**Hand-over after the visit: guide and porter robot**

The customer is an integrator that equips one hospital at a time. It wants a wheeled robot that leads visitors to a ward, or follows them, and carries their bags. It buys 20 a year, adds its own software and paints each batch in the hospital's colours. It must be able to add a device inside the body without drilling the frame.

**Carrying and driving**
- 20 kg; a box of 380 x 250 x 300 mm; loading edge no higher than 400 mm.
- 1.4 m/s, and 1.6 hours at full drive power, on 24 V.
- Ramps of 1:12 and door sills of 10 mm. Loaded, it stops from full speed within 1 m on the level.

**Size**
- Base within 750 x 600 mm, height 1,250 mm, 55 kg empty.
- Turns on the spot in a 900 mm circle.

**Sensing**
- The integrator's laser scanner goes in: 60 mm square, 87 mm high, 370 g, eye 60 mm above its base, four M3 threads on a 40 mm square. It needs 240 degrees of free view.
- Glass doors must be noticed too, and objects on the floor ahead.
- A camera follows faces: 35 degrees down to 20 up, 80 to each side.

**Safety and daily use**
- An emergency stop at least 80 mm across, 800 to 1,150 mm high. It trips at 30 N or less wherever it is struck, and no single fault may defeat it.
- Stop control and base take a 200 N knock.
- Visitors can't switch the robot off or reset it. Staff with a key can push a dead one away.
- 0.3 litres spilt on the luggage, on a ramp too, stays out of the electrics.
- Indoors, 10 to 35 °C, wiped daily.

**Cost**
- Works cost up to 12,000 euros each; tooling up to 10,000 euros in all.

Processes and suppliers are open.

# The design

**What the hospital asks of the wheels**

I take 45 kg empty, so 65 kg loaded. A 1:12 ramp pulls back with 65 x 9.81 x 0.083 = 53 N. Rolling at 2% adds 13 N and a start at 0.5 m/s² adds 33 N. That is 99 N, or 99 x 0.075 / 2 = 3.7 N m at each 150 mm wheel.

**1. Four casters carry, two sprung wheels drive**

- Two rigid drive wheels with casters only at the tail would grip better. But I estimate the empty robot's centre of mass at 27 mm behind the axle and 219 mm up, so the nose drops at 9.81 x 27 / 219 = 1.2 m/s². Standing nose-down on the ramp already uses 0.8 of that.
- Rigid wheels between four casters lose their grip. The casters touch the floor 187 mm ahead of the axle and 282 mm behind it, so at a ramp's foot the wheels hang 187 x 282 / 469 / 12 = 9.4 mm in the air.
- So each wheel sits on a swing arm with 14 mm of travel each way, ended by rubber buffers.
- The spring gives 310 N at 70 mm from the pivot, and the wheel is at 160 mm: 310 x 70 / 160 = 136 N. The drive's own weight brings it to about 180 N. A spring of 160 N would leave about 115 N, too little for a door sill and a wet ramp.
- The pivot is only 46 mm above the floor. Rated thrust, 4 / 0.075 = 53 N, then takes just 53 x 46 / 160 = 15 N off the wheel.

The price is that luggage loads the casters and adds no grip.

**2. Motors that pass each other**

- Gearhead, motor, brake and encoder are 180 mm long. In line with the wheels, two of them and their 37 mm bearing sets need 434 mm; there are 370 mm between the wheels.
- I put each motor above its axle, one ahead of the other, with a 2:1 toothed belt. The two 52 mm bodies clear by 18 mm.
- The 10:1 head gives 360 rpm, so the wheel turns at 180 rpm: 1.41 m/s. The driver allows 4 N m rated and 8 peak, against 3.7 needed.
- The brake holds 0.4 x 20 = 8 N m at the wheel.
- The wheel has its own 15 mm C45 shaft in two 6002 bearings, so the gearhead carries no weight. If the loaded robot leans on one wheel, 638 N x 57.5 mm bends the shaft to about 110 MPa at the outer bearing.
- The carriers are milled from 6061. Forty a year don't pay for a casting pattern.

**3. A short base with its axle in the middle**

Two driven wheels turn the robot on the spot. The tail corners are rounded to 60 mm and sweep a circle of about 803 mm.

The chassis is 6.35 mm steel: it takes the M6 threads of casters and pivots and keeps weight low. Eight aluminium pillars hold a 6.35 mm aluminium deck plate above battery and electronics.

**4. A column that leans back from the nose**

- A column in the middle would split the luggage deck. At the nose it leaves a flat floor 288 mm long and up to 430 mm wide.
- Upright there, it would carry the head far forward. Leaning back 20 degrees brings the tilt axis to 35 mm ahead of the axle; the head's side plates reach on to the stop, 195 mm behind it.
- Two 30 x 30 slotted profiles form the frame. Their slots take the integrator's additions without drilling.

**5. Shells without injection moulds**

The tooling limit rules out moulds for shells this large.

- Skirt and tail cover curve one way only: 3 mm ABS, draped hot and then trimmed.
- Tray and front column shell are vacuum formed. The front shell parts along the column's lean, so it is drawn only about 136 mm deep.
- Undercut shells and small fittings are sintered in PA12. All visible shells take paint.
- The tray's floor turns up 15 mm at the front: over roughly 0.13 m² that holds about 1.9 litres.

**6. Seeing glass, floor and faces**

- The scanner looks through a 17 mm slit, 230 mm up, with over 260 degrees free.
- Fourteen ultrasonic sensors ring the base for glass. A depth sensor under the column's hood watches the floor.
- The tilt servo gives 1 N m. Even 0.3 kg at 130 mm needs only 0.38.
- The pan servo gives 0.3 N m. Even with its weight 20 mm off the axis, the 60 g camera needs only 0.012. The neck's rim takes pushes off this servo.

**7. A stop that trips from its rim**

- A bare switch under a 100 mm dome would bend its stem. Here an acetal sleeve slides on a 40 mm guide, engaged over 80 mm. At a friction of 0.2, a push 50 mm off centre needs 2 x 0.2 x 50 = 20 mm not to jam. Engaged over 50 mm, the dome would still take 20 / (1 - 20 / 50) = 33 N at its rim, more than the 30 N allowed. The shell under the stop is deep enough for the longer guide.
- A spring preloaded to 42 N works the 20 N switch. The sleeve lands on a steel plate after 6 mm, so a hard blow bypasses the switch.
- Two normally closed contacts drive separate relays in series. Either cuts wheels and head and closes the brakes.

**8. Power and leads**

- A 24 V, 20 Ah pack holds 480 Wh. Two motors at 120 W and about 60 W for the rest give 480 / 300 = 1.6 h.
- Motor leads hang in free bows up to clamps under the deck. Column leads pass a 32 mm grommet and clamps on the cross bars, with a loop at the tilt axis.
- The camera's plug passes a 13.5 x 7 mm slot in its neck.
- Switch, reset, fuses and brake release sit behind a locked door in the tail. The release pulls both brake levers by cable.

**Making**

- Laser cut: chassis, deck, yokes, cross bars. Laser cut and bent: brackets, post feet, panel.
- Turned: pillars, sleeves, spacers, dome guide.
- Bought: gearmotors, drivers, wheels, casters, belts, bearings, battery, computer, servos, switch.

**Assembly and service**

1. Build both drives on the bench. Slide them in from the sides, clamp them up against their springs and screw them on.
2. Fit casters, the skirt's lower blocks, battery, electronics and scanner; close with the deck plate, which carries the upper blocks.
3. Erect the column, then mount the head.
4. Screw the ribs to the frame and bond the front shell onto them in place. Screw on rear shell and top cover, and fit the stop's sleeve and dome. Then bond skirt and tail cover onto their blocks in place, so that every screw lines up.
5. Screw the rim's four blocks to the deck plate, plug in the sensor leads and bond the tray onto the blocks in place, with its holes over their screws.

For service the tray comes off with its four screws, and the screws of skirt and tail are reached from above.

**Check against the brief**

- 20 kg: met; midway in the pillars' 410 mm span it bends the deck plate to 196 x 410 / 4 / (185 x 6.35² / 6) = 16 MPa. The box: met; at the tail it has about 385 mm of width for its 380, and clears the leaning column by 14 mm. Loading edge: met, 321 mm.
- Speed: 1.41 m/s at nominal rpm, only 1% over the 1.4 asked; to be tested loaded, on a low battery. A 21-tooth motor pulley would add 5%. 24 V: met.
- 1.6 h: to be tested; there is no reserve for ageing, so the pack must grow unless the buyer asks 1.6 h of a new one only.
- Ramp: torque met, 66 x 0.075 / 2 = 2.5 N m steady of 4 rated, and 3.7 at the start of 8 peak. Grip to be tested, on a wet floor too: at its foot the loaded robot needs a friction of about 0.25 to hold its speed and 0.4 to start. With springs of 160 N it would need 0.5 and 0.75.
- Sill: to be tested, above all from a standstill when loaded. The rear casters then bear about 182 N and need 0.93 x 182 = 169 N of push; at a friction of 0.6 the wheels push with about 184 N. That lead of 9% rests on a guessed friction, and is about 4% with the brief's box, which fits only about 80 mm behind the axle. Stopped against the sill, the drive wheels themselves need a friction of 37.4 / 65 = 0.58. Floors that give less ask for larger wheels and casters. With springs of 160 N the casters would need 0.93 x 226 = 210 N and get about 120 N; even 100 mm casters would then need 170 N.
- Stopping: to be tested. At a friction of 0.6 the wheels grip with 216 N, and the brakes hold 2 x 8 / 0.075 = 213 N: 213 N / 65 kg = 3.3 m/s², or 0.30 m.
- Base: met, about 672 x 529 mm. Height: met, about 1,115 mm with the neck upright. Turning circle: met, 803 mm. Mass: met, 45 kg by estimate.
- Scanner: met; the bracket has its 40 mm hole square, and over 260 degrees are free against 240. Camera: met, 40 down, 25 up, 90 each way. Glass and floor objects: to be tested.
- Stop: size met, 100 mm; height met, top at 1,005 mm; force met at the middle, 20 N; at the rim to be tested, as a friction of 0.2 raises it to 20 / (1 - 20 / 80) = 27 N. Single faults: to be tested on the finished circuit, and worked out for the one sleeve and stem that move both contacts.
- 200 N knocks: missed at the stop if held, and not only sideways: from behind, 441 x 0.214 / 0.99 = 95 N topples the empty robot, and from ahead, once backing has swung the rear casters' contact 50 mm inward, 441 x 0.205 / 0.99 = 91 N. Else to be tested. The post feet's flanges are the likely weak place under the stop.
- Pushing a dead robot: the release frees both brakes; the push, rolling drag plus that of the gearmotors, is to be measured. Locked controls: met. The door locks, and four screws that need a tool hold the tray down by its rim, on sealing washers. If the tray just pulled off, a visitor could reach the plugs below.
- Spill: met on the level, 0.3 litres against about 1.9; to be tested on the ramp, where the tray holds about half a litre by estimate.
- Added devices: met inside the column; one outside needs a hole in a shell. Paint: met.
- Indoor use at 10 to 35 °C and wiping: to be tested.
- Cost and tooling: not costed; quotes must be held against the 12,000 and 10,000 euros before release. Formed sheet, sintered fittings, laser-cut plates and catalogue drives serve them.

Two weak spots remain. A sideways push 990 mm up topples the empty robot at 441 x 0.203 / 0.99 = 90 N at best, and at about 77 N by estimate once it leans on its spring. Wheels and rear casters must move 25 mm out each side, and column and stop 150 mm down: 441 x 0.228 / 0.84 = 120 N at best. A held 200 N takes a base beyond the brief's 750 x 600 mm. And there is no contact bumper: it relies on its sensors. A contact edge round the hem must cut the drives; the speed it allows near people has to be worked out.

The model that follows has none of this yet, and its release waits for all of it:

1. Settle with the buyer whether the 200 N may be held, and with that the base's size.
2. Redraw stance, column and hem.
3. Test the springs empty too, with 81 N left on the casters, and hardly any while both wheels stand on a sill. A push from behind at the stop begins to lift the tail at (441 x 0.214 - 360 x 0.187) / 0.99 = 27 N, and a full stop may lift it by up to 14 x 469 / 187 = 35 mm. The nose is lighter still: once backing has swung the rear casters, a push from ahead at the stop begins to lift it at (441 x 0.205 - 360 x 0.232) / 0.99 = 7 N.

design.py (build123d, millimetres) builds the pieces and their assembly, and ends with product, the parts list, where each made piece names the folder of its shop programs. Its other words: bodies: what moves as one, the first standing still; joins: how the copies of a body hold; joints: a tree, each at 0 in the pose drawn; after: joints that move first; holds_by: the pair that keeps a setting, or hand, or load; stops: copies that meet at the end of a range; couples: gears, screws, belts and cables; rolls: how it runs on the floor; springs: their two ends; cables: drawn only; order: each copy with the way it comes from, and how far; show: about six seconds of the product at work; along: threaded on before the wire is fixed; carries: the load of its use; yearly: how many are made in a year; spec: the ratings, loads, sizes and flows of such a product; drives: what moves each axis; tools: tool points with their payload. Part 1 of 5:

FILE: design.py
"""A guide and porter robot: two drive wheels on sprung arms and four casters under a boat-shaped skirt
a luggage deck, and a leaning column with a tilting, panning camera and a stop dome.
The nose points to -y and the drive axle lies at y = 0. Millimetres and degrees."""

import functools
import math

from build123d import *


def sin(angle):
    return math.sin(math.radians(angle))


def cos(angle):
    return math.cos(math.radians(angle))


def tan(angle):
    return math.tan(math.radians(angle))


SIDES = (1, -1)
UP, DOWN, RIGHT, LEFT, AFT, FORE = (0, 0, 1), (0, 0, -1), (1, 0, 0), (-1, 0, 0), (0, 1, 0), (0, -1, 0)
ON_FLOOR = (Align.CENTER, Align.CENTER, Align.MIN)

# ---------------------------------------------------------------- stock and threads
THIN, SHEET, PLATE, DECK_T, CHASSIS_T = 1.9, 3.04, 4.76, 6.35, 6.35  # stock thicknesses
PITCH = {2: 0.4, 2.5: 0.45, 3: 0.5, 4: 0.7, 5: 0.8, 6: 1.0, 8: 1.25}
CLEAR = {2: 2.4, 2.5: 2.9, 3: 3.4, 4: 4.5, 5: 5.5, 6: 6.6}
CAP_HEAD = {2: 3.8, 2.5: 4.5, 3: 5.5, 4: 7, 5: 8.5, 6: 10, 8: 13}
BUTTON_HEAD = {3: 5.7, 4: 7.6, 5: 9.5, 6: 10.5}
KEY_AF = {2: 1.5, 2.5: 2, 3: 2.5, 4: 3, 5: 4, 6: 5, 8: 6}
LOCK_NUT = {6: (10, 5.2, 7), 8: (13, 6.8, 9.2)}  # ISO 7040: across the flats, height of the hexagon, height in all
SINK = 2.24  # a countersunk head's diameter over its thread's (ISO 10642)
WASHER = {3: (3.2, 7, 0.5), 4: (4.3, 9, 0.8), 5: (5.3, 10, 1), 6: (6.4, 12, 1.6)}  # ISO 7089: bore, outside, thickness
LOCK_WASHER, LARGE_WASHER, CAM_WASHER = (6.5, 10.8, 1.8), (6.4, 18, 1.6), (3.2, 9, 0.8)  # DIN 25201 for M6; ISO 7093 for M6 and M3
CLINCH_HOLE = 5.4  # for an M4 self-clinching nut

# ---------------------------------------------------------------- the base's skin
WALL, GLUE, SEAM_GAP = 3, 0.15, 1
HEM_Z, WAIST_Z, SKIRT_DRAFT = 30, 290, 1
NOSE_Y, NOSE_R, BOW_R, FLANK_X = -332, 120, 550, 260
TAIL_V_Y, TAIL_ANGLE, TAIL_HOLLOW_R, TAIL_CORNER_R, TAIL_SEAM_Y = 233, 28, 150, 60, 188
SLIT_Z, SLIT_H, SLIT_END_Y, SLIT_END_R = 230, 17, -42, 40  # the ends' curve is the disc cutter's
SONAR_Z, SONAR_HOLE, SONAR_FIRST, SONAR_PITCH, SONARS_A_SIDE = 168, 22, 60, 123, 6
TAIL_SONAR_X = 150
HATCH_W, HATCH_H, HATCH_R, HATCH_Z = 156, 80, 8, 190  # the service opening in the tail
DOOR_Y, DOOR_T, DOOR_GAP, DOOR_FLANGE, DOOR_SWING = 279, 4, 0.4, 10, 95  # DOOR_Y: its outer face
HINGE_X, HINGE_PIN, CHARGE_WAY = 66, (3, 12), (20, 24, 29)  # CHARGE_WAY: bore, outside and length of the collar that leads the charger's plug to its socket
LOCK_X, LOCK_Z, LOCK_L, LOCK_CAM, LOCK_TURN, LOCK_LUG = -55, 208, 14, (18, 12, 2), 90, (7, 14)  # LOCK_CAM: reach, width, thickness
RIM_Z, RIM_INSET, RIM_DRAFT, RIM_TOP_W, RIM_FOOT_W = 321, 0.5, 3, 23, 35
RIM_OUT_R, RIM_IN_R, FLOOR_R = 15, 8, 5
LEDGE_H, LEDGE_W, LEDGE_R = 4, 41, 2  # the step round the floor, and its brink from the outline
FOOT_ROOT_Y, FOOT_END_Y, TRAY_FRONT_Y, TRAY_TONGUE_X, TRAY_TONGUE_ANGLE, TRAY_NOTCH_R = -170, -114, -137, 168, 27, 4
UPSTAND_H, UPSTAND_Y, UPSTAND_ANGLE, UPSTAND_FOOT_R, UPSTAND_BRINK_R = 15, -108, 35, 20, 8  # the floor's front sweeps up, so that the tray holds two litres below all its seams
SEAL_GRIP, SEAL_WALL, SEAL_BULB_D = 7, 1.2, 6  # the edge seal between tray and column
TRAY_FOOT_D, TRAY_FEET = 16, [(100 * (k - 1.5), -120) for k in range(4)]  # under the upstand
FOOT_BLEND_R, FOOT_BLEND_AT, FOOT_BLEND_LEAN = 22, (296, 6, 323), 12  # where the rim sweeps up into the column: run from the nose, inset, z
BOW_Y = NOSE_Y + NOSE_R + math.sqrt((BOW_R - NOSE_R) ** 2 - (BOW_R - FLANK_X) ** 2)  # where the bow runs into the flank
NOSE_TURN = math.degrees(math.atan2(BOW_R - FLANK_X, BOW_Y - NOSE_Y - NOSE_R))  # and where the nose runs into the bow

# ---------------------------------------------------------------- the column's skin
LEAN, SEAM_Y = 20, -209  # the seam between front and back is a plane that leans back from the waist
FOOT_ANGLE = math.degrees(math.asin((BOW_Y - SEAM_Y) / BOW_R))
FOOT_X = FLANK_X - BOW_R * (1 - cos(FOOT_ANGLE))
BACK_DEPTH, BACK_R = 42, 18
CHEST = [  # z; the front's y and crown radius; corner radius; the side's x at the seam, angle there and radius; depth behind the seam
    (WAIST_Z, NOSE_Y, NOSE_R + 2, NOSE_R - 8, FOOT_X, FOOT_ANGLE, BOW_R, 70),
    (350, -326, 140, 92, 166, 32, 550, 48),
    (410, -310, 180, 68, 161, 30, 600, 44),
    (480, -277, 260, 48, 149, 27, 700, 43),
    (560, -231, 400, 34, 133, 23, 900, BACK_DEPTH),
    (640, -185, 700, 25, 117, 18, 1200, BACK_DEPTH),
    (710, -147, 1500, 19, 101, 11, 2000, BACK_DEPTH),
]
NECK_Z, NECK_X, NECK_DRAFT, NECK_R, CHEST_SLOPE = 780, 86, 2.5, 16, 27
TILT_Y, TILT_Z = -35, 965
CHEEK_R, CHEEK_EDGE_R, CHEEK_Z, CHEEK_BLEND_R = 47, 26, 936, 40
HOOD_ROOT, HOOD_LIP, HOOD_TOP = (-95, 808), (-134, 851), (TILT_Y - CHEEK_R, 953)  # y, z
HOOD_EDGE_R, HOOD_LIP_R, HOOD_ROOT_R = 10, 6, 10
WINDOW_W, WINDOW_H, WINDOW_R, WINDOW_Z, PANE, PANE_T = 50, 28, 3.5, 830, (62, 46), 2
NOTCH_X, NOTCH_Z, NOTCH_R = 38, 946, 7.5
CHIN_Z, CHIN_R = 862, 55
BACK_JOINT_Z, BACK_FLANGE, BACK_FLANGE_DEPTH = 620, 3, 24  # the back is bonded from three prints, then filled and painted
COVER_Y, COVER_Z, COVER_GAP = -20, 930, 2
COVER_X, COVER_KINK_Y, COVER_KINK_R, COVER_END_R = 85, 124, 60, 62
COVER_TOP, COVER_FALL, COVER_EDGE_R, SHOULDER_X = 986, 3, 12, 83
SHOULDER = [  # the blend from the cheeks' barrel down into the roof: y; the top's z and slope; edge radius
    (-26, 1011, 11, 26), (-14, 1007, 27, 25), (-2, 999, 36, 22), (10, 991, 27, 18), (24, 986, 12, 14)]
SHOULDER_END_Y = 44
VISOR_X, VISOR_R, VISOR_WALL, VISOR_ANGLE, VISOR_EDGE_R, VISOR_BLEND_R = 45, 100, 4.5, 33, 4, 6
DOME_Y, DOME_Z, DOME_R, DOME_RISE, DOME_COLLAR_R = 195, 990, 50, 15, 28
DOME_WELL_R, DOME_WELL_Z, DOME_DISH = 29.5, 961, (969.5, 53, 978.5)  # DOME_DISH, the hollow that the dome sinks into: z at the well, radius and z at its brim
DOME_SCREW_Y, DOME_BOSS_D, DOME_RIBS = 32, 12, 6
COVER_BOSSES, COVER_BOSS_D = [(side * 60, 100) for side in SIDES], 14

# ---------------------------------------------------------------- head
CRADLE_LEAN, CRADLE_X, CRADLE_FRONT, CRADLE_TOP, CRADLE_EDGE_R = 20, 34, 43, 91, 5
CRADLE_CHIN_R, CRADLE_CHIN_END, CRADLE_BACK_R, CRADLE_BACK_END, CRADLE_BACK_ARC = 48, 55, 85, 80, 80
LID_X, LID_FRONT, LID_BACK, LID_T, LID_R = 28, -37, 18, 2.66, 3
LID_HOLE, LID_SCREWS = 37, [(side * 22.5, y) for side in SIDES for y in (-31.5, 12.5)]
HUB_D, HUB_IN, HUB_OUT = 26, 27, 35
STOP_LUG_R, STOP_LUG_W, STOP_LUG_ARC = 24, 8, 30  # the tilt's end stop
PAN_Y, NECK_BASE_D, NECK_TOP_D = -12, 42, 38
NECK_PLAY, NECK_FLANGE_T, NECK_PILOT_D = 0.5, 3, 6
PAN_LUG_R, PAN_LUG_ARC, PAN_OVERRUN = 24.5, 24, 5  # the pan's end stop
NECK_BASE = CRADLE_TOP + NECK_PLAY
NECK_FLOOR = NECK_BASE + WALL
CAMERA_X, CAMERA_FRONT, CAMERA_BACK, CAMERA_LOW, CAMERA_TOP = 21, -5, 21, 122, 147  # about the pan axis
BEZEL_X, BEZEL_FRONT, BEZEL_LOW, BEZEL_TOP, LENS_D = 29, -19, 114, 137, 16
EAR_T, EAR_W, EAR_SCREW = 4, 12, (3, 131)
PAN_SHELF, PAN_BODY, PAN_NOSE, PAN_HORN = 51, (20, 34, 23), 9.5, (16, 3)
PAN_HOLES, PAN_PCD = [(side * 7.5, y) for side in SIDES for y in (-7, 22)], 12
LENS_LEAD_Y, LENS_SLOT = -13, (13.5, 7)  # where the camera's lead passes the neck's floor; a USB-C plug's 12.35 x 6.5 goes through
TILT_BODY, TILT_NOSE, TILT_HORN_D, TILT_PCD = (32, 36, 51), 13, 22, 16
TILT_HOLES = [(side * 15, z) for side in SIDES for z in (8, -33)]
TILT_RANGE, TILT_OVERRUN, PAN_RANGE = (-20, 45), 1, (-90, 90)
YOKE_X, YOKE_R, YOKE_KNEE, YOKE_END_Y, YOKE_ARM = 36, 36, (-57, 915), 226, (928, 957)
TILT_BEARING, TILT_FLANGE, TILT_SEAT_D = (6, 13, 5), (15, 1), 12.99  # F686ZZ
AXLE_COLLAR_D, AXLE_SEAT = 8, 1
STOP_Z, STOP_THREAD, STOP_BODY = 964, 22, 44  # M22 x 1: the barrel of a switch to IEC 60947-5-1
# The dome presses the switch through a spring whose preload is twice the switch's force. The switch latches within 4 of its stroke;
# the spring then gives until the sleeve lands, and after LOST_MOTION the sleeve bears on the stem itself, which forces a welded contact open.
STOP_STROKE, OVER_TRAVEL, LOST_MOTION = 4.5, 1.5, 2
DOME_TRAVEL = STOP_STROKE + OVER_TRAVEL
DOME_SPRING = {"wire": 1.5, "outer": 13.5, "active_coils": 2.5, "free_length": 14.5, "fitted_length": 11}  # 12 N/mm, 42 N as fitted
STOP_PLATE_Z, STOP_PLATE_L, STOP_FLANGE = 876, 80, 74
GUIDE_D, GUIDE_FIT, GUIDE_BORE, GUIDE_PCD, GUIDE_THREADS = 40, 0.12, 21, 30.5, (14, 10)  # GUIDE_THREADS: depth for the switch, and for the screws
SLEEVE_D, SLEEVE_POCKET_D, SLEEVE_VENTS, SLEEVE_VENT_D = 48, 14, [(side * 14, 0) for side in SIDES], 5
GUIDE_PIN, GUIDE_PIN_HOLE, GUIDE_PIN_Z, SLEEVE_SLOT = (4, 12), 3.98, 887, (4.3, 14)  # two pins in the sleeve's slots take a twist of the dome
STEM_NUT_D, STEM_NUT_L, STEM_NUT_HEAD, STEM_NUT_HOLE = 9, 14, (15, 2.5), 9.3
DOME_FIX_Z, DOME_FIX_SEAT, DOME_FIX_THREAD = 988, 32, 10  # the screw that holds the dome on its sleeve, from behind
DOME_COLLAR_Z = DOME_WELL_Z + DOME_TRAVEL + 1
STOP_SCREWS, STEM_D, STEM_TOP, STEM_STUD = [(DOME_Y + side * 20, 941) for side in SIDES], 12, 979, 11
STEM_SEAT = STEM_TOP + LARGE_WASHER[2]
SLEEVE_LOW, SLEEVE_TOP, SLEEVE_ROOF = STOP_PLATE_Z + DOME_TRAVEL, STEM_SEAT + STEM_NUT_L, STEM_NUT_L - LOST_MOTION

# ---------------------------------------------------------------- chassis and deck
CHASSIS_Z, PILLAR_H, PILLAR_D = 100, 178.5, 16
CHASSIS_TOP = CHASSIS_Z + CHASSIS_T
DECK_Z = CHASSIS_TOP + PILLAR_H
DECK_TOP = DECK_Z + DECK_T
CHASSIS_INSET, DECK_INSET = 3, 4.5
PILLARS = [(side * x, y) for side in SIDES for x, y in ((72, -165), (100, -88), (205, 102), (205, 304))]
WHEEL_WELL, CARRIER_WELL, WELL_R = (152, 82), (104, 38), 8  # x from, and half length; open to the side, so that wheel, belt or the whole drive come out
DECK_WINDOWS = [(0, -280, 80, 40), (0, -85, 120, 50), (0, 180, 150, 50)] + [(side * 170, 190, 90, 130) for side in SIDES]  # x, y, width, length: for a hand at the plugs
WINDOW_CORNER, ACCESS_D = 12, 10
BLOCK_SIZE, BLOCK_HOLE, BLOCK_FLOOR, BLOCK_LEAD_IN = (26, 30, 20), 16, 6, 1.5  # out from the wall, along it, high
SKIRT_LOW_BLOCKS, SKIRT_HIGH_BLOCKS, TAIL_BLOCK, TAIL_BLOCK_X = (330, 605), (370, 572), 700, 90  # along the outline from the nose; all lie under the deck tray
STUD_D, STUD_THREAD, STUD_HEAD, STUD_PLAY = 6, 9.5, (10, 4.5), 0.3  # ISO 7379 shoulder screw 6 x 20, M5
RIM_BLOCKS, RIM_BLOCK_L, RIM_CREST = (490, 640), 24, 16
RIM_BORE, RIM_SEAT, RIM_WASHER = 9, RIM_Z - DECK_TOP - 6, (4.2, 8, 1)  # the tray's screws lie sunk in its rim; RIM_SEAT: above the deck plate
FRONT_CASTER, REAR_CASTER = (70, -212), (186, 257)
CASTERS = [(side * x, y) for x, y in (FRONT_CASTER, REAR_CASTER) for side in SIDES]
CASTER_D, CASTER_W, CASTER_TRAIL, CASTER_PLATE, CASTER_PLATE_T, CASTER_HOLES = 75, 25, 25, 64, 2.5, 48

# ---------------------------------------------------------------- drive unit (the right one; the left is the same, turned round, but for its carrier's arm)
WHEEL_D, WHEEL_W, TRACK, HUB_RIM_D = 150, 40, 410, 124
AXLE_Z, WHEEL_X = WHEEL_D / 2, (TRACK - WHEEL_W) / 2
CARRIER_X, CARRIER_T, STEM_HALF, CARRIER_R = 115, 40, 26, 9
CARRIER_FACE = CARRIER_X + CARRIER_T
CARRIER_MIDDLE = CARRIER_X + CARRIER_T / 2
CARRIER_HEAD, CARRIER_HEAD_R = [(STEM_HALF, 51), (75, 56), (75, 122), (-STEM_HALF, 122)], 30  # about the axle
# The body stands on its four casters. Each carrier is a swing arm, which a spring presses down; its pivot lies low, so that traction hardly unloads the wheel.
PIVOT_Y, PIVOT_Z, ARM_R = 160, 46, 16
ARM_BELLY, ARM_DIP, ARM_TAIL_Z = (50, 170), (68, 130), 78  # y from and to; the tail rises over the swivelling caster
BUMP, DROOP = 5, 5  # the wheel rises and drops 14 from the casters' plane; a door sill or either end of a 1:12 ramp asks for 10
BUFFER, BUFFER_T, BUFFER_YS, BUFFER_LAND = (20, 16), 3, (52, 206), 6  # BUFFER_LAND: how far the arm reaches past the rear buffer
SPRING_Y, SPRING_SEAT = 90, (23, 4)
WHEEL_SPRING = {"wire": 3.2, "outer": 22, "active_coils": 8, "free_length": 59.5, "fitted_length": 44}  # 20 N/mm, 310 N as fitted: with the drive's weight, 180 N on the wheel
SPRING_Z = CHASSIS_Z - WHEEL_SPRING["fitted_length"]
PIVOT_D, PIVOT_FIT, PIVOT_HOLE, PIVOT_PLAY = 16, 0.03, 8.2, 0.3
BUSH_D, BUSH_L, BUSH_FLANGE_D, BUSH_FLANGE_T = 18, 17, 24, 1  # ISO 3547, flanged
PIVOT_L = CARRIER_T + 2 * BUSH_FLANGE_T + PIVOT_PLAY
PIVOT_BLOCK_T, PIVOT_BOSS_R, PIVOT_FOOT, PIVOT_SCREW_Y = 12.7, 14, (76, 10), 30
BEARING, BEARING_RING_D, BEARING_GAP, BEARING_LIP_D = (15, 32, 9), 20.4, 19, 27  # 6002-2RS
BEARING_SPAN = 2 * BEARING[2] + BEARING_GAP
CAP_W, CAP_HOLES = 48, 36
SHAFT_D, SHAFT_K5, SHAFT_G6, COLLAR_D, COLLAR_L, SHAFT_SHORT = 15, 15.006, 14.99, 19.5, 8, 0.5
COLLAR_X = CARRIER_X + BEARING_SPAN
PULLEY_X, PULLEY_W, PULLEY_FLANGE = COLLAR_X + COLLAR_L, 20, 1.5
SPACER_L = WHEEL_X - PULLEY_X - PULLEY_W
SHAFT_END = WHEEL_X + WHEEL_W - SHAFT_SHORT
END_WASHER_T, END_THREAD = 3, 16
KEY_W, KEYSEAT_DEPTH = 5, 3  # DIN 6885 A
KEYS = [(PULLEY_X + PULLEY_W / 2, 16), (WHEEL_X + WHEEL_W / 2, 32)]  # middle, length
BELT_PITCH, BELT_L, BELT_W, BELT_T, BELT_CORD, MOTOR_TEETH, WHEEL_TEETH = 5, 340, 15, 1.7, 0.57, 20, 40  # HTD 5M
MOTOR_PR, WHEEL_PR = (teeth * BELT_PITCH / (2 * math.pi) for teeth in (MOTOR_TEETH, WHEEL_TEETH))
BELT_RUN = BELT_L - math.pi * (MOTOR_PR + WHEEL_PR)
BELT_CENTRES = (BELT_RUN + math.sqrt(BELT_RUN ** 2 - 8 * (WHEEL_PR - MOTOR_PR) ** 2)) / 4
BELT_ANGLE = 22  # from upright
MOTOR_Y, MOTOR_Z = BELT_CENTRES * sin(BELT_ANGLE), AXLE_Z + BELT_CENTRES * cos(BELT_ANGLE)
MOTOR_WALL, MOTOR_POCKET_D, TENSION = 8, 58, 3
MOTOR_X = CARRIER_FACE - MOTOR_WALL
GEARHEAD_D, GEARHEAD_PILOT, GEARHEAD_PCD, GEARHEAD_SHAFT = 52, 26, 40, (12, 32)
MOTOR_STACK = [(GEARHEAD_D, 52), (50, 82), (52, 28), (40, 18)]  # diameter and length of gearhead, motor, brake and encoder
MOTOR_SOCKETS, MOTOR_SOCKET_R, SET_SCREW_L = {"phases": -100, "brake": -142, "encoder": -170}, 32, 6  # the sockets from the flange
LEVER_AT, LEVER_L, LEVER_W, LEVER_T, LEVER_THROW, SHEATH_Z = (16, 28, -148), 32, 8, 4, 15, -120  # the brake's hand release, and the seat of its cable's sheath
GUARD_WALL, GUARD_H, GUARD_R, GUARD_LUG, GUARD_LUG_T = 1.8, 28.5, (37.5, 27), (76, 38), 3  # GUARD_LUG: along the belt, and across it

# ---------------------------------------------------------------- column frame, measured along the lean
PROFILE, SLOT_W, SLOT_LIP, SLOT_IN_W, SLOT_KNEE, SLOT_DEPTH, SLOT_FLOOR_W, CORE_D = 30, 8.2, 2.2, 16.5, 4.6, 9, 7.8, 6.8  # 30 x 30 profile, slot 8
POST_X, POST_TOP, SLOT_NUT_DEPTH = YOKE_X + PLATE + PROFILE / 2, 650, 7.4
POST_OUT = POST_X + PROFILE / 2
YOKE_BOLTS, FOOT_BOLTS, BACK_BOLTS, RIBS, HOOD_BAR = (595, 635), (30, 70, 110), (250, 500), (130, 380, 600), 512
BAR_L, BAR_W, RIB_SCREW_X, RIB_T, RIB_RIM = 140, 30, 18, 10, 14
BAR_FRONT = PROFILE / 2 + PLATE
FOOT_SPAN, FOOT_FLANGE, FOOT_SCREW_X, FOOT_SCREW_Y = (-250, -160), 26, 87, (-238, -205, -172)
BACK_BOSS_D, BACK_BORE_D, BACK_FLOOR = 18, 10, 4.5
HOOD_SENSOR, HOOD_SENSOR_GAP, HOOD_SENSOR_HOLES, HOOD_BRACKET_W = (44, 20, 20), 7, 30, 56

# ---------------------------------------------------------------- electrics
BATTERY, BATTERY_Y, BATTERY_PLAY, BATTERY_LIP = (176, 110, 150), 131, 2.5, 15
STRAP_W, STRAP_END, STRAP_SCREWS = 50, 116, [(a * 106, BATTERY_Y + b * 14) for a in SIDES for b in SIDES]
PAD_T, PAD_FITTED = 6, 4.2
BATTERY_Z = CHASSIS_TOP + THIN
BATTERY_PORTS = {"charge": (-45, 42), "plus": (-15, 42), "minus": (60, 42)}
SCANNER_Y, SCANNER_W, SCANNER_EYE, SCANNER_H, SCANNER_HOLES = -275, 60, 60, 87, 40
SCANNER_Z = SLIT_Z - SCANNER_EYE
SCANNER_WALL_Y, SCANNER_FOOT, SCANNER_SCREWS = -239, 26, [(side * 18, -222) for side in SIDES]
COMPUTER, COMPUTER_Y, COMPUTER_PORT_Y, COMPUTER_HOLES, FLANGE_T = (116, 110, 52), -133, -89, (60, 122), 2
COMPUTER_PORTS = {name: 16 * (k - 3) for k, name in enumerate(("can", "gyro", "hood", "camera", "scanner", "power", "board"))}
DRIVER, DRIVER_HOLES, DRIVERS = (78, 56, 30), 90, [(-172, 144), (-127, -130)]
DRIVER_PORTS = {"encoder": (28, -18), "phases": (28, 0), "power": (28, 18), "can": (-10, 0), "can out": (-28, 0)}
SOCKET = (10, 10, 6)
FAN, FAN_AT, FAN_HOLES, FAN_BORE = (60, 15), (135, -140), 50, 56
FAN_GUARD_T, FAN_SLOT_R, FAN_SLOT_W, FAN_SLOT_ARC = 2.5, 22, 10, 48  # the inlet's slots are too narrow for a finger
GYRO, GYRO_AT, GYRO_HOLES = (24, 30, 12), (-90, -128), 38
BOARD_AT, BOARD_SIZE, BOARD_T, BOARD_HOLES, BOARD_SPACER = (172, 201), (108, 178), 1.6, (49, (-84, -21, 84)), 25
BOARD_Z, BOARD_CORNER_R = CHASSIS_TOP + BOARD_SPACER, 3
BOARD_SCREWS = [(side * BOARD_HOLES[0], y) for side in SIDES for y in BOARD_HOLES[1]]
BOARD_PORTS = {  # from the board's middle
    "battery": (-34, -10), "drive left": (-27, 77), "drive right": (-41, 77), "brake left": (-40, -38), "brake right": (-40, -56),
    "computer": (-28, -81), "scanner": (-12, -81), "servos": (4, -81), "stop": (21, -81), "fan": (36, -81),
    "skirt sonars": (44, 26), "tail sonars": (44, 48), "panel": (4, 22), "usb": (32, -33)}
PANEL_Y, PANEL_Z, PANEL_W, PANEL_TOP, PANEL_FOOT, PANEL_HOLE, PANEL_BODY = 244, 170, 176, 234, 25, 16.2, 28
PANEL_PARTS = {name: (30 * (k - 2), PANEL_Z) for k, name in enumerate(("charge", "charge fuse", "fuse", "switch", "reset"))} | {"release": (0, 208)}  # x, z
PANEL_SCREWS = [(side * 78, 227) for side in SIDES]
RELEASE_TURN, RELEASE_OUTLET = 90, 20  # the knob's throw, and how far behind the panel's face its two cables leave
DRUM_R, DRUM_W, DRUM_WRAP = 5.5, 3, 30  # the knob's cable drum, and how far each wire lies round it with the brakes on
SONAR_SEAT, SONAR_SLEEVE, SONAR_SET, SONAR_L = 18, 18.6, 3, 22  # a 16 mm can in its rubber sleeve, which the seat squeezes
SONAR_SOCKET = (13, 12, 5)  # it points up: height over the can's axis, width, depth
BUS_Z, BUS_CLIP, BUS_CLIP_BORE = 200, 12, 2.4  # the sonars' bus runs along the skirt in clips, between the tyres' reach and the slit
CLIP_W, CLIP_H, CLIP_L, CLIP_WALL = 24, 6.5, 15, 1.5  # a cable clamp's opening, length and wall
CLIP_LIFT, BUS_LIFT = CLIP_WALL + CLIP_H / 2, CLIP_WALL + BUS_CLIP_BORE
DECK_CLIPS = {  # x, y, and 90 where the cables run across
    "right motor": (-120, 45, 90), "left motor": (-110, -42, 90), "drivers": (-165, 100, 0), "left driver": (-165, -20, 0), "brakes": (100, 12, 90), "computer": (100, -40, 90),
    "inner": (140, 50, 0), "outer": (176, 30, 0), "bend": (176, -54, 0), "column": (100, -112, 90)}
TAIL_CLIP_X, TAIL_CLIP_Z = 112, 255
SUPPLY_CLIP_X, SUPPLY_Y = 45, 204.5
GROMMET_BORE, GROMMET_HOLE, GROMMET_D, GROMMET_LIP = 32, 40, 46, 2.5


# ================================================================ frames and places
def facing(point, way):
    """A place whose z axis points the given way."""
    return Plane(point, z_dir=way).location


def square(a, b=None):
    return [(i * a / 2, j * (b or a) / 2) for i in SIDES for j in SIDES]


def ring_of(diameter, start=45):
    return [(diameter / 2 * cos(start + 90 * k), diameter / 2 * sin(start + 90 * k)) for k in range(4)]


def seam_y(z):
    return SEAM_Y + (z - WAIST_Z) * tan(LEAN)


def leaning(behind, along):
    """y and z of a point given behind the seam and along the lean."""
    return SEAM_Y + along * sin(LEAN) + behind * cos(LEAN), WAIST_Z + along * cos(LEAN) - behind * sin(LEAN)


def flare(z):
    """How far the skirt stands out beyond the waist's outline."""
    return (WAIST_Z - z) * tan(SKIRT_DRAFT)


def station(run, side):
    """The waist's outline at run from the nose: its place, with x pointing inward, and its radius."""
    nose_run = NOSE_R * math.radians(NOSE_TURN)
    bow_run = nose_run + BOW_R * math.radians(90 - NOSE_TURN)
    if run < nose_run:
        centre, radius, turn = (0, NOSE_Y + NOSE_R), NOSE_R, math.degrees(run / NOSE_R)
    elif run < bow_run:
        centre, radius, turn = (FLANK_X - BOW_R, BOW_Y), BOW_R, NOSE_TURN + math.degrees((run - nose_run) / BOW_R)
    else:
        return Location((side * FLANK_X, BOW_Y + run - bow_run, 0), 90 + side * 90), math.inf
    return Location((side * (centre[0] + radius * sin(turn)), centre[1] - radius * cos(turn), 0), 90 + side * turn), radius


def tail_station(x, side):
    return Location((side * x, TAIL_V_Y + x * tan(TAIL_ANGLE), 0), side * TAIL_ANGLE - 90), math.inf


def on_wall(where, z, off=0.0):
    """The skirt's inside face at a station and a height."""
    return where[0] * Pos(WALL - flare(z) + off, 0, z)


SEAM = Plane((0, SEAM_Y, WAIST_Z), x_dir=RIGHT, z_dir=(0, -cos(LEAN), sin(LEAN)))  # its z points ahead
COLUMN = Location((0, SEAM_Y, WAIST_Z), (-LEAN, 0, 0))  # y behind the seam, z along the lean
AHEAD, BEHIND, ALONG = tuple(SEAM.z_dir), tuple(-SEAM.z_dir), tuple(SEAM.y_dir)
HOOD_UNDER = Plane((0, *HOOD_LIP), x_dir=RIGHT, z_dir=(0, HOOD_LIP[1] - HOOD_ROOT[1], HOOD_ROOT[0] - HOOD_LIP[0]))  # its z points inward
WINDOW = HOOD_UNDER.location * Pos(Y=(HOOD_LIP[1] - WINDOW_Z) / abs(HOOD_UNDER.y_dir.Z))
HEAD = Location((0, TILT_Y, TILT_Z), (CRADLE_LEAN, 0, 0))
PAN = HEAD * Pos(Y=PAN_Y)
DRIVES = [Location(), Rot(Z=180)]
SONAR_STATIONS = [station(SONAR_FIRST + k * SONAR_PITCH, side) for side in SIDES for k in range(SONARS_A_SIDE)] + [tail_station(TAIL_SONAR_X, side) for side in SIDES]
SONAR_HOLES = [on_wall(where, SONAR_Z) * Rot(Y=SKIRT_DRAFT - 90) for where in SONAR_STATIONS]  # z points outward
SKIRT_SONARS = [k for k, place in enumerate(SONAR_HOLES) if place.position.Y < TAIL_SEAM_Y]
TAIL_SONARS = [k for k in range(len(SONAR_HOLES)) if k not in SKIRT_SONARS]
HOLDER_R = SONAR_HOLE / 2 + 2.5
SONARS = [place * Pos(Z=-HOLDER_R ** 2 / (2 * where[1]) - GLUE) for place, where in zip(SONAR_HOLES, SONAR_STATIONS)]
BUS_STATIONS = [station(0, 1)] + [station(SONAR_FIRST + (k + 0.5) * SONAR_PITCH, side) for side in SIDES for k in range(len(SKIRT_SONARS) // 2 - (side < 0))]  # the last on the right is the feed's
BUS_CLIPS = [on_wall(where, BUS_Z, GLUE) * Rot(Y=90 + SKIRT_DRAFT) for where in BUS_STATIONS]
HINGE = Pos(HINGE_X, DOOR_Y - DOOR_T, HATCH_Z)
HINGE_PINS = [HINGE * turn * Pos(Z=HATCH_H / 2 - GLUE - HINGE_PIN[1]) for turn in (Location(), Rot(X=180))]
LOCK = Plane((LOCK_X, DOOR_Y, LOCK_Z), LEFT, AFT).location  # its x points to the frame's lug
SKIRT_BLOCKS = [on_wall(station(run, side), CHASSIS_TOP) for run in SKIRT_LOW_BLOCKS for side in SIDES]
TAIL_BLOCKS = [on_wall(where, CHASSIS_TOP) for side in SIDES for where in (station(TAIL_BLOCK, side), tail_station(TAIL_BLOCK_X, side))]
HIGH_BLOCKS = [on_wall(station(run, side), DECK_Z - BLOCK_SIZE[2]) for run in SKIRT_HIGH_BLOCKS for side in SIDES]
NOSE_BLOCKS = [on_wall(station(0, 1), z) for z in (CHASSIS_TOP, DECK_Z - BLOCK_SIZE[2] + STUD_PLAY)]
LOW_SPOTS, HIGH_SPOTS, STUD_SPOTS = ([tuple((place * Pos(BLOCK_HOLE)).position)[:2] for place in places] for places in (SKIRT_BLOCKS + TAIL_BLOCKS, HIGH_BLOCKS, NOSE_BLOCKS))
RIM_PLACES = [station(run, side)[0] * Pos(RIM_CREST, 0, DECK_TOP) for run in RIM_BLOCKS for side in SIDES]
RIM_SPOTS = [tuple(place.position)[:2] for place in RIM_PLACES]
CASTER_SPOTS = [(x + a, y + b) for x, y in CASTERS for a, b in square(CASTER_HOLES)]
SPRING_SPOTS = [(side * CARRIER_MIDDLE, SPRING_Y) for side in SIDES]
PIVOT_SPOTS = [(side * CARRIER_MIDDLE + a, PIVOT_Y + b) for side in SIDES for a, b in square(PIVOT_L + PIVOT_BLOCK_T, 2 * PIVOT_SCREW_Y)]
FOOT_SPOTS = [(side * FOOT_SCREW_X, y) for side in SIDES for y in FOOT_SCREW_Y]
COMPUTER_SPOTS = [(a, COMPUTER_Y + b) for a, b in square(*COMPUTER_HOLES)]
DRIVER_SPOTS = [(x + side * DRIVER_HOLES / 2, y) for x, y in DRIVERS for side in SIDES]
FAN_SPOTS = [(FAN_AT[0] + a, FAN_AT[1] + b) for a, b in square(FAN_HOLES)]
BOARD_SPOTS = [(BOARD_AT[0] + a, BOARD_AT[1] + b) for a, b in BOARD_SCREWS]
GYRO_SPOTS = [(GYRO_AT[0], GYRO_AT[1] + side * GYRO_HOLES / 2) for side in SIDES]
LOOM = CLIP_LIFT - PROFILE / 2  # behind the seam
LOOM_Y = leaning(LOOM, 0)[0]
CHASSIS_TAPS = {8: SPRING_SPOTS, 6: CASTER_SPOTS + PIVOT_SPOTS, 5: STRAP_SCREWS + SCANNER_SCREWS + PANEL_SCREWS + STUD_SPOTS[:1],
                4: COMPUTER_SPOTS + DRIVER_SPOTS + FAN_SPOTS + LOW_SPOTS, 3: BOARD_SPOTS}
DECK_TAPS = {5: FOOT_SPOTS + STUD_SPOTS[1:], 4: RIM_SPOTS, 3: GYRO_SPOTS}
BELT_FRAME = Location((0, 0, 0), -BELT_ANGLE)  # in a drive's side view: y from the axle to the motor
MOTOR_SPOTS = [tuple((BELT_FRAME * Pos(a, BELT_CENTRES + b)).position)[:2] for a, b in ring_of(GEARHEAD_PCD)]
GUARD_SPOTS = [tuple((BELT_FRAME * Pos(side * GUARD_LUG[1], GUARD_LUG[0] + side * 8)).position)[:2] for side in SIDES]


# ================================================================ features that many pieces share
def block(x, y, z, mode=Mode.ADD):
    """A box between two limits on each axis."""
    with Locations((min(x), min(y), min(z))):
        return Box(abs(x[1] - x[0]), abs(y[1] - y[0]), abs(z[1] - z[0]), align=Align.MIN, mode=mode)


def rod(diameter, low, high, mode=Mode.ADD):
    """A cylinder along z at each of the current locations."""
    with Locations((0, 0, low)):
        return Cylinder(diameter / 2, high - low, align=ON_FLOOR, mode=mode)


def turned(outline):
    """The solid that an outline of (radius, z) gives when it turns about z."""
    with BuildPart(mode=Mode.PRIVATE) as piece:
        with BuildSketch(Plane.XZ):
            Polygon(*outline, align=None)
        revolve(axis=Axis.Z)
    return piece.part


def tapped(size, depth):
    """A blind thread down from z = 0, with the tap drill's hole and point beyond it."""
    core, end = (size - PITCH[size]) / 2, depth + 3 * PITCH[size]
    return turned([(0, 0), (size / 2, 0), (size / 2, -depth), (core, -depth), (core, -end), (0, -end - core / tan(59))])


def sunk(size, through):
    """A countersunk clearance hole down from z = 0."""
    head, hole = round(SINK * size, 1) / 2 + 0.05, CLEAR[size] / 2
    return turned([(0, 0), (head, 0), (hole, hole - head), (hole, -through), (0, -through)])


def sector(radius, arc):
    """A slice of a circle, to both sides of +y."""
    end = (radius * sin(arc / 2), radius * cos(arc / 2))
    with BuildSketch(mode=Mode.PRIVATE) as piece:
        with BuildLine():
            ThreePointArc(end, (0, radius), (-end[0], end[1]))
            Polyline((-end[0], end[1]), (0, 0), end)
        make_face()
    return piece.sketch


def strip(points, thickness, plane):
    """The section of bent sheet whose middle line runs through the points; the inside radius is one thickness."""
    with BuildSketch(plane, mode=Mode.PRIVATE) as section:
        with BuildLine():
            FilletPolyline(*points, radius=1.5 * thickness)
        trace(line_width=thickness)
    return section.sketch


# ================================================================ the skin: each body as one solid, or, with wall, the room inside it
def plan(inset=0.0):
    """The base's outline at the waist, drawn in by inset."""
    nose, bow = Vector(0, NOSE_Y + NOSE_R), Vector(FLANK_X - BOW_R, BOW_Y)
    blend = nose + (nose - bow).normalized() * (NOSE_R - inset)
    x, vee = FLANK_X - inset, TAIL_V_Y - inset / cos(TAIL_ANGLE)
    corner = vee + x * tan(TAIL_ANGLE)
    with BuildSketch(mode=Mode.PRIVATE) as outline:
        with BuildLine():
            ThreePointArc((-blend.X, blend.Y), (0, NOSE_Y + inset), blend)
            RadiusArc(blend, (x, BOW_Y), inset - BOW_R)
            Polyline((x, BOW_Y), (x, corner), (0, vee), (-x, corner), (-x, BOW_Y))
            RadiusArc((-x, BOW_Y), (-blend.X, blend.Y), inset - BOW_R)
        make_face()
        fillet(outline.vertices().group_by(Axis.Y)[-1], TAIL_CORNER_R - inset)
        fillet(outline.vertices().sort_by_distance((0, vee))[0], TAIL_HOLLOW_R + inset)
    return outline.sketch.face()


def tapered(*levels):
    """The base's outline lofted between two (z, inset)."""
    with BuildPart(mode=Mode.PRIVATE) as body:
        loft([Pos(Z=z) * plan(inset) for z, inset in levels], ruled=True)
    return body.part


@functools.cache
def hull(wall=0.0, past=0.0):
    return tapered(*[(z, wall - flare(z)) for z in (HEM_Z - past, WAIST_Z + past)])


def upstand(wall):
    """The sweep at the front of the tray's floor, from rim to rim.."""
    low, floor, brink = DECK_TOP - 10, DECK_TOP + WALL - wall, UPSTAND_Y - wall * tan(UPSTAND_ANGLE / 2)
    top, toe = floor + UPSTAND_H, brink + UPSTAND_H / tan(UPSTAND_ANGLE)
    with BuildPart(mode=Mode.PRIVATE) as dam:
        with BuildSketch(Plane.YZ) as side:
            Polygon((NOSE_Y, low), (0, low), (0, floor), (toe, floor), (brink, top), (NOSE_Y, top), align=None)
            for corner, radius in (((toe, floor), UPSTAND_FOOT_R + wall), ((brink, top), UPSTAND_BRINK_R - wall)):
                fillet(side.vertices().sort_by_distance(corner)[0], radius)
        extrude(amount=FLANK_X, both=True)
        extrude(plan(RIM_TOP_W - WALL), RIM_Z, dir=UP, mode=Mode.INTERSECT)
    return dam.part


@functools.cache
def tray_body(wall=0.0):
    low, top, floor = DECK_TOP - 15, RIM_Z - wall, DECK_TOP + WALL - wall
    slope, ledge = (RIM_FOOT_W - RIM_TOP_W) / (RIM_Z - DECK_TOP - WALL), floor + LEDGE_H
    with BuildPart(mode=Mode.PRIVATE) as tray:
        add(tapered(*[(z, RIM_INSET + wall + (z - DECK_TOP) * tan(RIM_DRAFT)) for z in (low, top)]))
        fillet(tray.edges().group_by(Axis.Z)[-1], RIM_OUT_R - wall)
        well = tapered(*[(z, RIM_TOP_W + (RIM_Z - z) * slope - wall * math.hypot(1, slope)) for z in (ledge, RIM_Z + 2)])
        add(well.fillet(FLOOR_R + wall, well.edges().group_by(Axis.Z)[0]), mode=Mode.SUBTRACT)
        fillet(tray.faces().filter_by(Plane.XY).sort_by(Axis.Z)[-1].inner_wires()[0].edges(), RIM_IN_R - wall)
        dish = tapered(*[(z, LEDGE_W + ledge - z - wall * tan(22.5)) for z in (floor, ledge + 1)])
        add(dish.fillet(LEDGE_R + wall, dish.edges().group_by(Axis.Z)[0]), mode=Mode.SUBTRACT)
        fillet(tray.faces().filter_by(Plane.XY).sort_by(Axis.Z)[-2].inner_wires()[0].edges(), LEDGE_R + WALL - wall)
        add(upstand(wall))
    return tray.part


def tray_limit(gap=0.0):
    """The deck tray seen from above: its floor reaches forward between the column's two feet, along their inner slopes."""
    tongue, root = TRAY_TONGUE_X + gap / cos(TRAY_TONGUE_ANGLE), FOOT_END_Y + SEAM_GAP - gap
    with BuildSketch(mode=Mode.PRIVATE) as limit:
        half = [(tongue + (y - TRAY_FRONT_Y) * tan(TRAY_TONGUE_ANGLE), y) for y in (TRAY_FRONT_Y - 30, root)] + [(FLANK_X + 20, root), (FLANK_X + 20, 400)]
        Polygon(*half, *[(-x, y) for x, y in reversed(half)], align=None)
        fillet([v for v in limit.vertices() if abs(v.Y - root) < 0.01 and abs(v.X) < FLANK_X], TRAY_NOTCH_R - gap)
    return limit.sketch


def crossing(a, radius_a, b, radius_b):
    """The foremost point where the circles about a and b cross."""
    way, apart = (b - a).normalized(), (b - a).length
    along = (apart ** 2 + radius_a ** 2 - radius_b ** 2) / (2 * apart)
    across = Vector(way.Y, -way.X) * math.sqrt(radius_a ** 2 - along ** 2)
    return min((a + way * along + across * side for side in SIDES), key=lambda point: point.Y)


def chest_side(k, wall):
    """Row k's side: its arc's centre and radius, and the wall there as a level cut shows it."""
    z, _, _, _, seam_x, angle, radius, _ = CHEST[k]
    below, above = CHEST[max(k - 1, 0)], CHEST[min(k + 1, len(CHEST) - 1)]
    slope = tan(LEAN) * sin(angle) - (above[4] - below[4]) / (above[0] - below[0]) * cos(angle) if k else 0
    level_wall = wall * math.hypot(1, slope)
    return Vector(seam_x, seam_y(z)) - Vector(cos(angle), -sin(angle)) * radius, radius - level_wall, level_wall


def on_arc(centre, radius, y):
    return Vector(centre.X + math.sqrt(radius ** 2 - (y - centre.Y) ** 2), y)


def front_section(k, wall):
    """A level cut through the column's front: crown, two corners, and two sides that run past the seam."""
    z, nose, crown_r, corner_r, *_ = CHEST[k]
    below, above = CHEST[max(k - 1, 0)], CHEST[min(k + 1, len(CHEST) - 1)]
    side, side_r, side_wall = chest_side(k, wall)
    front_wall = wall * math.hypot(1, (above[1] - below[1]) / (above[0] - below[0]) if k else 0)
    crown, corner_r = Vector(0, nose + crown_r), corner_r - side_wall
    corner = crossing(side, side_r - corner_r, crown, crown_r - side_wall - corner_r)
    a, b = (corner + (corner - centre).normalized() * corner_r for centre in (crown, side))
    c = on_arc(side, side_r, seam_y(z) + 20)
    with BuildSketch(Plane((0, front_wall - side_wall, z)), mode=Mode.PRIVATE) as section:
        with BuildLine():
            RadiusArc(a, b, -corner_r)
            RadiusArc(b, c, -side_r)
            mirror(about=Plane.YZ)
            ThreePointArc((-a.X, a.Y), (0, nose + side_wall), a)
            Line(c, (-c.X, c.Y))
        make_face()
    return section.sketch.face()


def back_section(k, wall):
    """A level cut through the column's back: the same sides, two corners and a flat."""
    z, depth = CHEST[k][0], CHEST[k][-1]
    side, side_r, side_wall = chest_side(k, wall)
    a, b = (on_arc(side, side_r, seam_y(z) + y) for y in (-20, depth - wall / cos(LEAN)))
    with BuildSketch(Plane.XY.offset(z), mode=Mode.PRIVATE) as section:
        with BuildLine():
            RadiusArc(a, b, -side_r)
            mirror(about=Plane.YZ)
            Line(a, (-a.X, a.Y))
            Line(b, (-b.X, b.Y))
        make_face()
        fillet(section.vertices().group_by(Axis.Y)[-1], BACK_R - side_wall)
    return section.sketch.face()


def between_cheeks(profile, edge_r, wall, low):
    """A side view drawn across between the neck's drafted sides, with its front edges rounded, from the height low up."""
    with BuildPart(mode=Mode.PRIVATE) as prism:
        with BuildSketch(Plane.YZ):
            add(profile)
            if wall:
                offset(amount=-wall, kind=Kind.INTERSECTION)
        extrude(amount=NECK_X + 30, both=True)
        with BuildSketch(Plane(SEAM.origin, RIGHT, ALONG)):
            half = [(NECK_X - wall + behind * tan(NECK_DRAFT), behind) for behind in (-250, 250)]
            Polygon(*half, *[(-x, y) for x, y in reversed(half)], align=None)
        extrude(amount=1000, mode=Mode.INTERSECT)
        box = prism.part.bounding_box()
        fillet([e for e in prism.edges() if abs(e.center().X) > 1 and e.center().Y < box.max.Y - 1 and e.center().Z > box.min.Z + 1], edge_r - wall)
        split(bisect_by=Plane.XY.offset(low))
        split(bisect_by=Plane.XZ.offset(-70))
    return prism.part


def cheek_profile(foot, knee):
    """A slope from foot to knee that turns up into the cheeks' barrel."""
    with BuildSketch(mode=Mode.PRIVATE) as profile:
        with BuildLine():
            crest = (TILT_Y, TILT_Z + CHEEK_R)
            Polyline(crest, (90, crest[1]), (90, foot[1]), foot, knee, (knee[0], TILT_Z))
            RadiusArc((knee[0], TILT_Z), crest, CHEEK_R)
        make_face()
        fillet(profile.vertices().sort_by_distance(knee)[0], CHEEK_BLEND_R)
    return profile.sketch


def slope_profile(point, slope):
    with BuildSketch(mode=Mode.PRIVATE) as profile:
        Polygon(*[(point[0] + (z - point[1]) * slope, z) for z in (CHEEK_Z - 20, NECK_Z - 40)], (90, NECK_Z - 40), (90, CHEEK_Z - 20), align=None)
    return profile.sketch


def neck_profile():
    """The chest's slope, blended into the hood's underside."""
    reach, foot = Vector(HOOD_LIP) * 2 - Vector(HOOD_ROOT), NECK_Z - 40
    with BuildSketch(mode=Mode.PRIVATE) as profile:
        Polygon(tuple(reach)[:2], HOOD_ROOT, (HOOD_ROOT[0] + (foot - HOOD_ROOT[1]) * tan(CHEST_SLOPE), foot), (90, foot), (90, reach.Y), align=None)
        fillet(profile.vertices().sort_by_distance(HOOD_ROOT)[0], HOOD_ROOT_R)
    return profile.sketch


def lowest(body):
    return body.faces().sort_by(Axis.Z)[0]


@functools.cache
def front_body(wall=0.0):
    lean = (HOOD_TOP[0] - HOOD_LIP[0]) / (HOOD_TOP[1] - HOOD_LIP[1])
    cheeks = between_cheeks(cheek_profile((HOOD_TOP[0] - 50 * lean, HOOD_TOP[1] - 50), HOOD_TOP), CHEEK_EDGE_R, wall, CHEEK_Z)
    neck = between_cheeks(neck_profile(), NECK_R, wall, NECK_Z)
    under = HOOD_UNDER.offset(wall)
    with BuildPart(mode=Mode.PRIVATE) as front:
        loft([lowest(between_cheeks(slope_profile(HOOD_LIP, lean), HOOD_EDGE_R, wall, NECK_Z)), lowest(cheeks)], ruled=True)
        split(bisect_by=under)
        lip = [e for e in front.edges() if abs(under.to_local_coords(e.center()).Z) < 0.01 and e.center().Z > NECK_Z + 1]
        fillet(lip, HOOD_LIP_R - wall)
        add([cheeks, neck.split(Plane.XY.offset(HOOD_ROOT[1] + 1.5 * HOOD_ROOT_R), Keep.BOTTOM)])
        split(bisect_by=SEAM.offset(-20 * cos(LEAN)))
        loft([*[front_section(k, wall) for k in range(len(CHEST))], lowest(front.part)])
    return front.part

def cover_plan(inset=0.0):
    """The overhang from above: straight sides, a kink, and a round end about the dome."""
    reach = Vector(COVER_X, COVER_KINK_Y - DOME_Y)
    turn = math.degrees(math.atan2(reach.Y, reach.X) + math.acos(COVER_END_R / reach.length))
    x, radius = COVER_X - inset, COVER_END_R - inset
    kink, end = (x, COVER_KINK_Y - inset * tan(turn / 2)), (radius * cos(turn), DOME_Y + radius * sin(turn))
    with BuildSketch(mode=Mode.PRIVATE) as outline:
        with BuildLine():
            Polyline((0, -120), (x, -120), kink, end)
            mirror(about=Plane.YZ)
            ThreePointArc(end, (0, DOME_Y + radius), (-end[0], end[1]))
        make_face()
        fillet([v for v in outline.vertices() if abs(v.Y - kink[1]) < 0.01], COVER_KINK_R - inset)
    return outline.sketch


def rim_edges(piece, low, high):
    """The edges round the overhang's outline between two heights."""
    return [e for e in piece.edges() if low < e.center().Z < high and e.center().Y > -50 and (abs(e.center().X) > 1 or e.center().Y > DOME_Y)]


@functools.cache
def back_body(wall=0.0):
    low, chin, high = NECK_Z - 40, CHIN_Z + wall, COVER_Z + 30
    nape = [(seam_y(z) + BACK_DEPTH - wall / cos(LEAN), z) for z in (low, chin)]
    with BuildPart(mode=Mode.PRIVATE) as back:
        with BuildSketch(Plane.YZ) as side:
            Polygon((-110, low), *nape, (300, chin), (300, high), (-110, high), align=None)
            fillet(side.vertices().sort_by_distance(nape[1])[0], CHIN_R + wall)
        extrude(amount=COVER_X + 10, both=True)
        extrude(cover_plan(wall), high, dir=UP, mode=Mode.INTERSECT)
        fillet(rim_edges(back, low + 1, chin + 1), BACK_R - wall)
        split(bisect_by=Plane.XY.offset(NECK_Z))
        split(bisect_by=SEAM.offset(20 * cos(LEAN)), keep=Keep.BOTTOM)
        loft([*[back_section(k, wall) for k in range(len(CHEST))], lowest(back.part)])
    return back.part


def barrel(radius, half, edge_r):
    """A drum about the tilt axis with rounded edges."""
    with BuildPart(mode=Mode.PRIVATE) as drum:
        with Locations((0, TILT_Y, TILT_Z)):
            Cylinder(radius, 2 * half, rotation=(0, 90, 180))
        if edge_r:
            fillet(drum.edges().filter_by(GeomType.CIRCLE), edge_r)
    return drum.part


def shoulder_section(y, top, slope, edge_r, wall):
    """An upright cut across the top cover, which widens from the cheeks to the roof."""
    half = SHOULDER_X + (COVER_X - SHOULDER_X) * (CHEEK_EDGE_R - edge_r) / (CHEEK_EDGE_R - COVER_EDGE_R)
    with BuildSketch(Plane.XZ.offset(-y), mode=Mode.PRIVATE) as section:
        with Locations((0, CHIN_Z)):
            Rectangle(2 * (half - wall), top - wall / cos(slope) - CHIN_Z, align=(Align.CENTER, Align.MIN))
        fillet(section.vertices().group_by(Axis.Y)[-1], edge_r - wall)
    return section.sketch.face()


@functools.cache
def cover_body(wall=0.0):
    roof = [(y, COVER_TOP - wall - y * tan(COVER_FALL)) for y in (300, -60)]
    with BuildPart(mode=Mode.PRIVATE) as cover:
        with BuildSketch(Plane.YZ):
            Polygon((-60, CHIN_Z), (300, CHIN_Z), *roof, align=None)
        extrude(amount=COVER_X + 10, both=True)
        extrude(cover_plan(wall), COVER_TOP + 10, dir=UP, mode=Mode.INTERSECT)
        fillet(rim_edges(cover, COVER_TOP - 25, COVER_TOP + 10), COVER_EDGE_R - wall)
        split(bisect_by=Plane.XZ.offset(-SHOULDER_END_Y), keep=Keep.BOTTOM)
        loft([*[shoulder_section(*row, wall) for row in SHOULDER], cover.faces().sort_by(Axis.Y)[0]])
    return cover.part


# ================================================================ shells: ABS sheet, draped hot or vacuum formed, then trimmed
def sonar_holes(which):
    with Locations([SONAR_HOLES[k] for k in which]):
        rod(SONAR_HOLE, -WALL, 2 * WALL, Mode.SUBTRACT)


def slit_ends():
    """Where the disc cutter's middle stands at the slit's two ends: half its radius outside the wall's middle line."""
    middle = BOW_R - WALL / 2 + flare(SLIT_Z)
    turn = math.degrees(math.asin((BOW_Y - SLIT_END_Y) / middle))
    stand_off = SLIT_END_R / 2
    turn += math.degrees(math.sqrt(SLIT_END_R ** 2 - stand_off ** 2) / middle)
    return [(side * (FLANK_X - BOW_R + (middle + stand_off) * cos(turn)), BOW_Y - (middle + stand_off) * sin(turn)) for side in SIDES]


@functools.cache
def make_skirt():
    with BuildPart() as skirt:
        add(hull())
        add(hull(WALL, 1), mode=Mode.SUBTRACT)
        split(bisect_by=Plane.XZ.offset(SEAM_GAP / 2 - TAIL_SEAM_Y))
        with BuildSketch(Plane.XY.offset(SLIT_Z)):
            with Locations((0, slit_ends()[0][1])):
                Rectangle(2 * FLANK_X, FLANK_X + 40, align=(Align.CENTER, Align.MAX))
            with Locations(slit_ends()):
                Circle(SLIT_END_R)
        extrude(amount=SLIT_H / 2, both=True, mode=Mode.SUBTRACT)
        sonar_holes(SKIRT_SONARS)
    return skirt.part


@functools.cache
def make_tail_cover():
    with BuildPart() as tail:
        add(hull())
        add(hull(WALL, 1), mode=Mode.SUBTRACT)
        split(bisect_by=Plane.XZ.offset(-SEAM_GAP / 2 - TAIL_SEAM_Y), keep=Keep.BOTTOM)
        with BuildSketch(Plane.XZ.offset(-TAIL_V_Y)):
            with Locations((0, HATCH_Z)):
                RectangleRounded(HATCH_W, HATCH_H, HATCH_R)
        extrude(amount=-60, mode=Mode.SUBTRACT)
        sonar_holes(TAIL_SONARS)
    return tail.part


@functools.cache
def tray_skin():
    with BuildPart(mode=Mode.PRIVATE) as skin:
        add(tray_body())
        add(tray_body(WALL), mode=Mode.SUBTRACT)
        split(bisect_by=Plane.XY.offset(DECK_TOP))
    return skin.part


@functools.cache
def make_deck_tray():
    with BuildPart() as tray:
        add(tray_skin())
        extrude(tray_limit(), RIM_Z + 1, dir=UP, mode=Mode.INTERSECT)
        split(bisect_by=Plane.XZ.offset(-TRAY_FRONT_Y), keep=Keep.BOTTOM)
        with Locations(RIM_PLACES):
            rod(RIM_BORE, RIM_SEAT, RIM_Z - DECK_TOP + 1, Mode.SUBTRACT)
    return tray.part


@functools.cache
def make_front_shell():
    with BuildPart() as shell:
        add(front_body())
        add(front_body(WALL), mode=Mode.SUBTRACT)
        split(bisect_by=SEAM.offset(SEAM_GAP / 2))
        split(bisect_by=Plane.XY.offset(DECK_TOP))
        block((-NECK_X - 5, NECK_X + 5), (COVER_Y - COVER_GAP / 2, 100), (COVER_Z - COVER_GAP / 2, 1050), Mode.SUBTRACT)
        with BuildSketch(Plane.XZ):
            with Locations((0, NOTCH_Z + 50)):
                RectangleRounded(2 * NOTCH_X, 100, NOTCH_R)
            with Locations((0, WINDOW_Z)):
                RectangleRounded(WINDOW_W, WINDOW_H, WINDOW_R)
        extrude(amount=-HOOD_LIP[0] + 10, mode=Mode.SUBTRACT)
    return shell.part


@functools.cache
def make_hood_pane():
    """Dark acrylic that passes infrared, bonded behind the hood's window."""
    with BuildPart() as pane:
        with BuildSketch():
            RectangleRounded(*PANE, 3)
        extrude(amount=PANE_T)
    return pane.part


# ================================================================ shells: sintered nylon
def foot_blend():
    """The rim's section, turned up through a quarter circle into the column's right rear corner."""
    run, inset, z = FOOT_BLEND_AT
    with BuildPart(mode=Mode.PRIVATE) as blend:
        with BuildSketch(Plane.XZ) as section:
            Rectangle(RIM_TOP_W - RIM_INSET, FOOT_BLEND_R, align=(Align.MIN, Align.MAX))
            for end, radius in ((0, RIM_OUT_R - 1), (-1, RIM_IN_R)):
                fillet(section.vertices().group_by(Axis.Y)[-1].sort_by(Axis.X)[end], radius)
        revolve(axis=Axis((0, 0, FOOT_BLEND_R), RIGHT), revolution_arc=90)
    return station(run, 1)[0] * Pos(inset, 0, z) * Rot(Y=FOOT_BLEND_LEAN) * blend.part
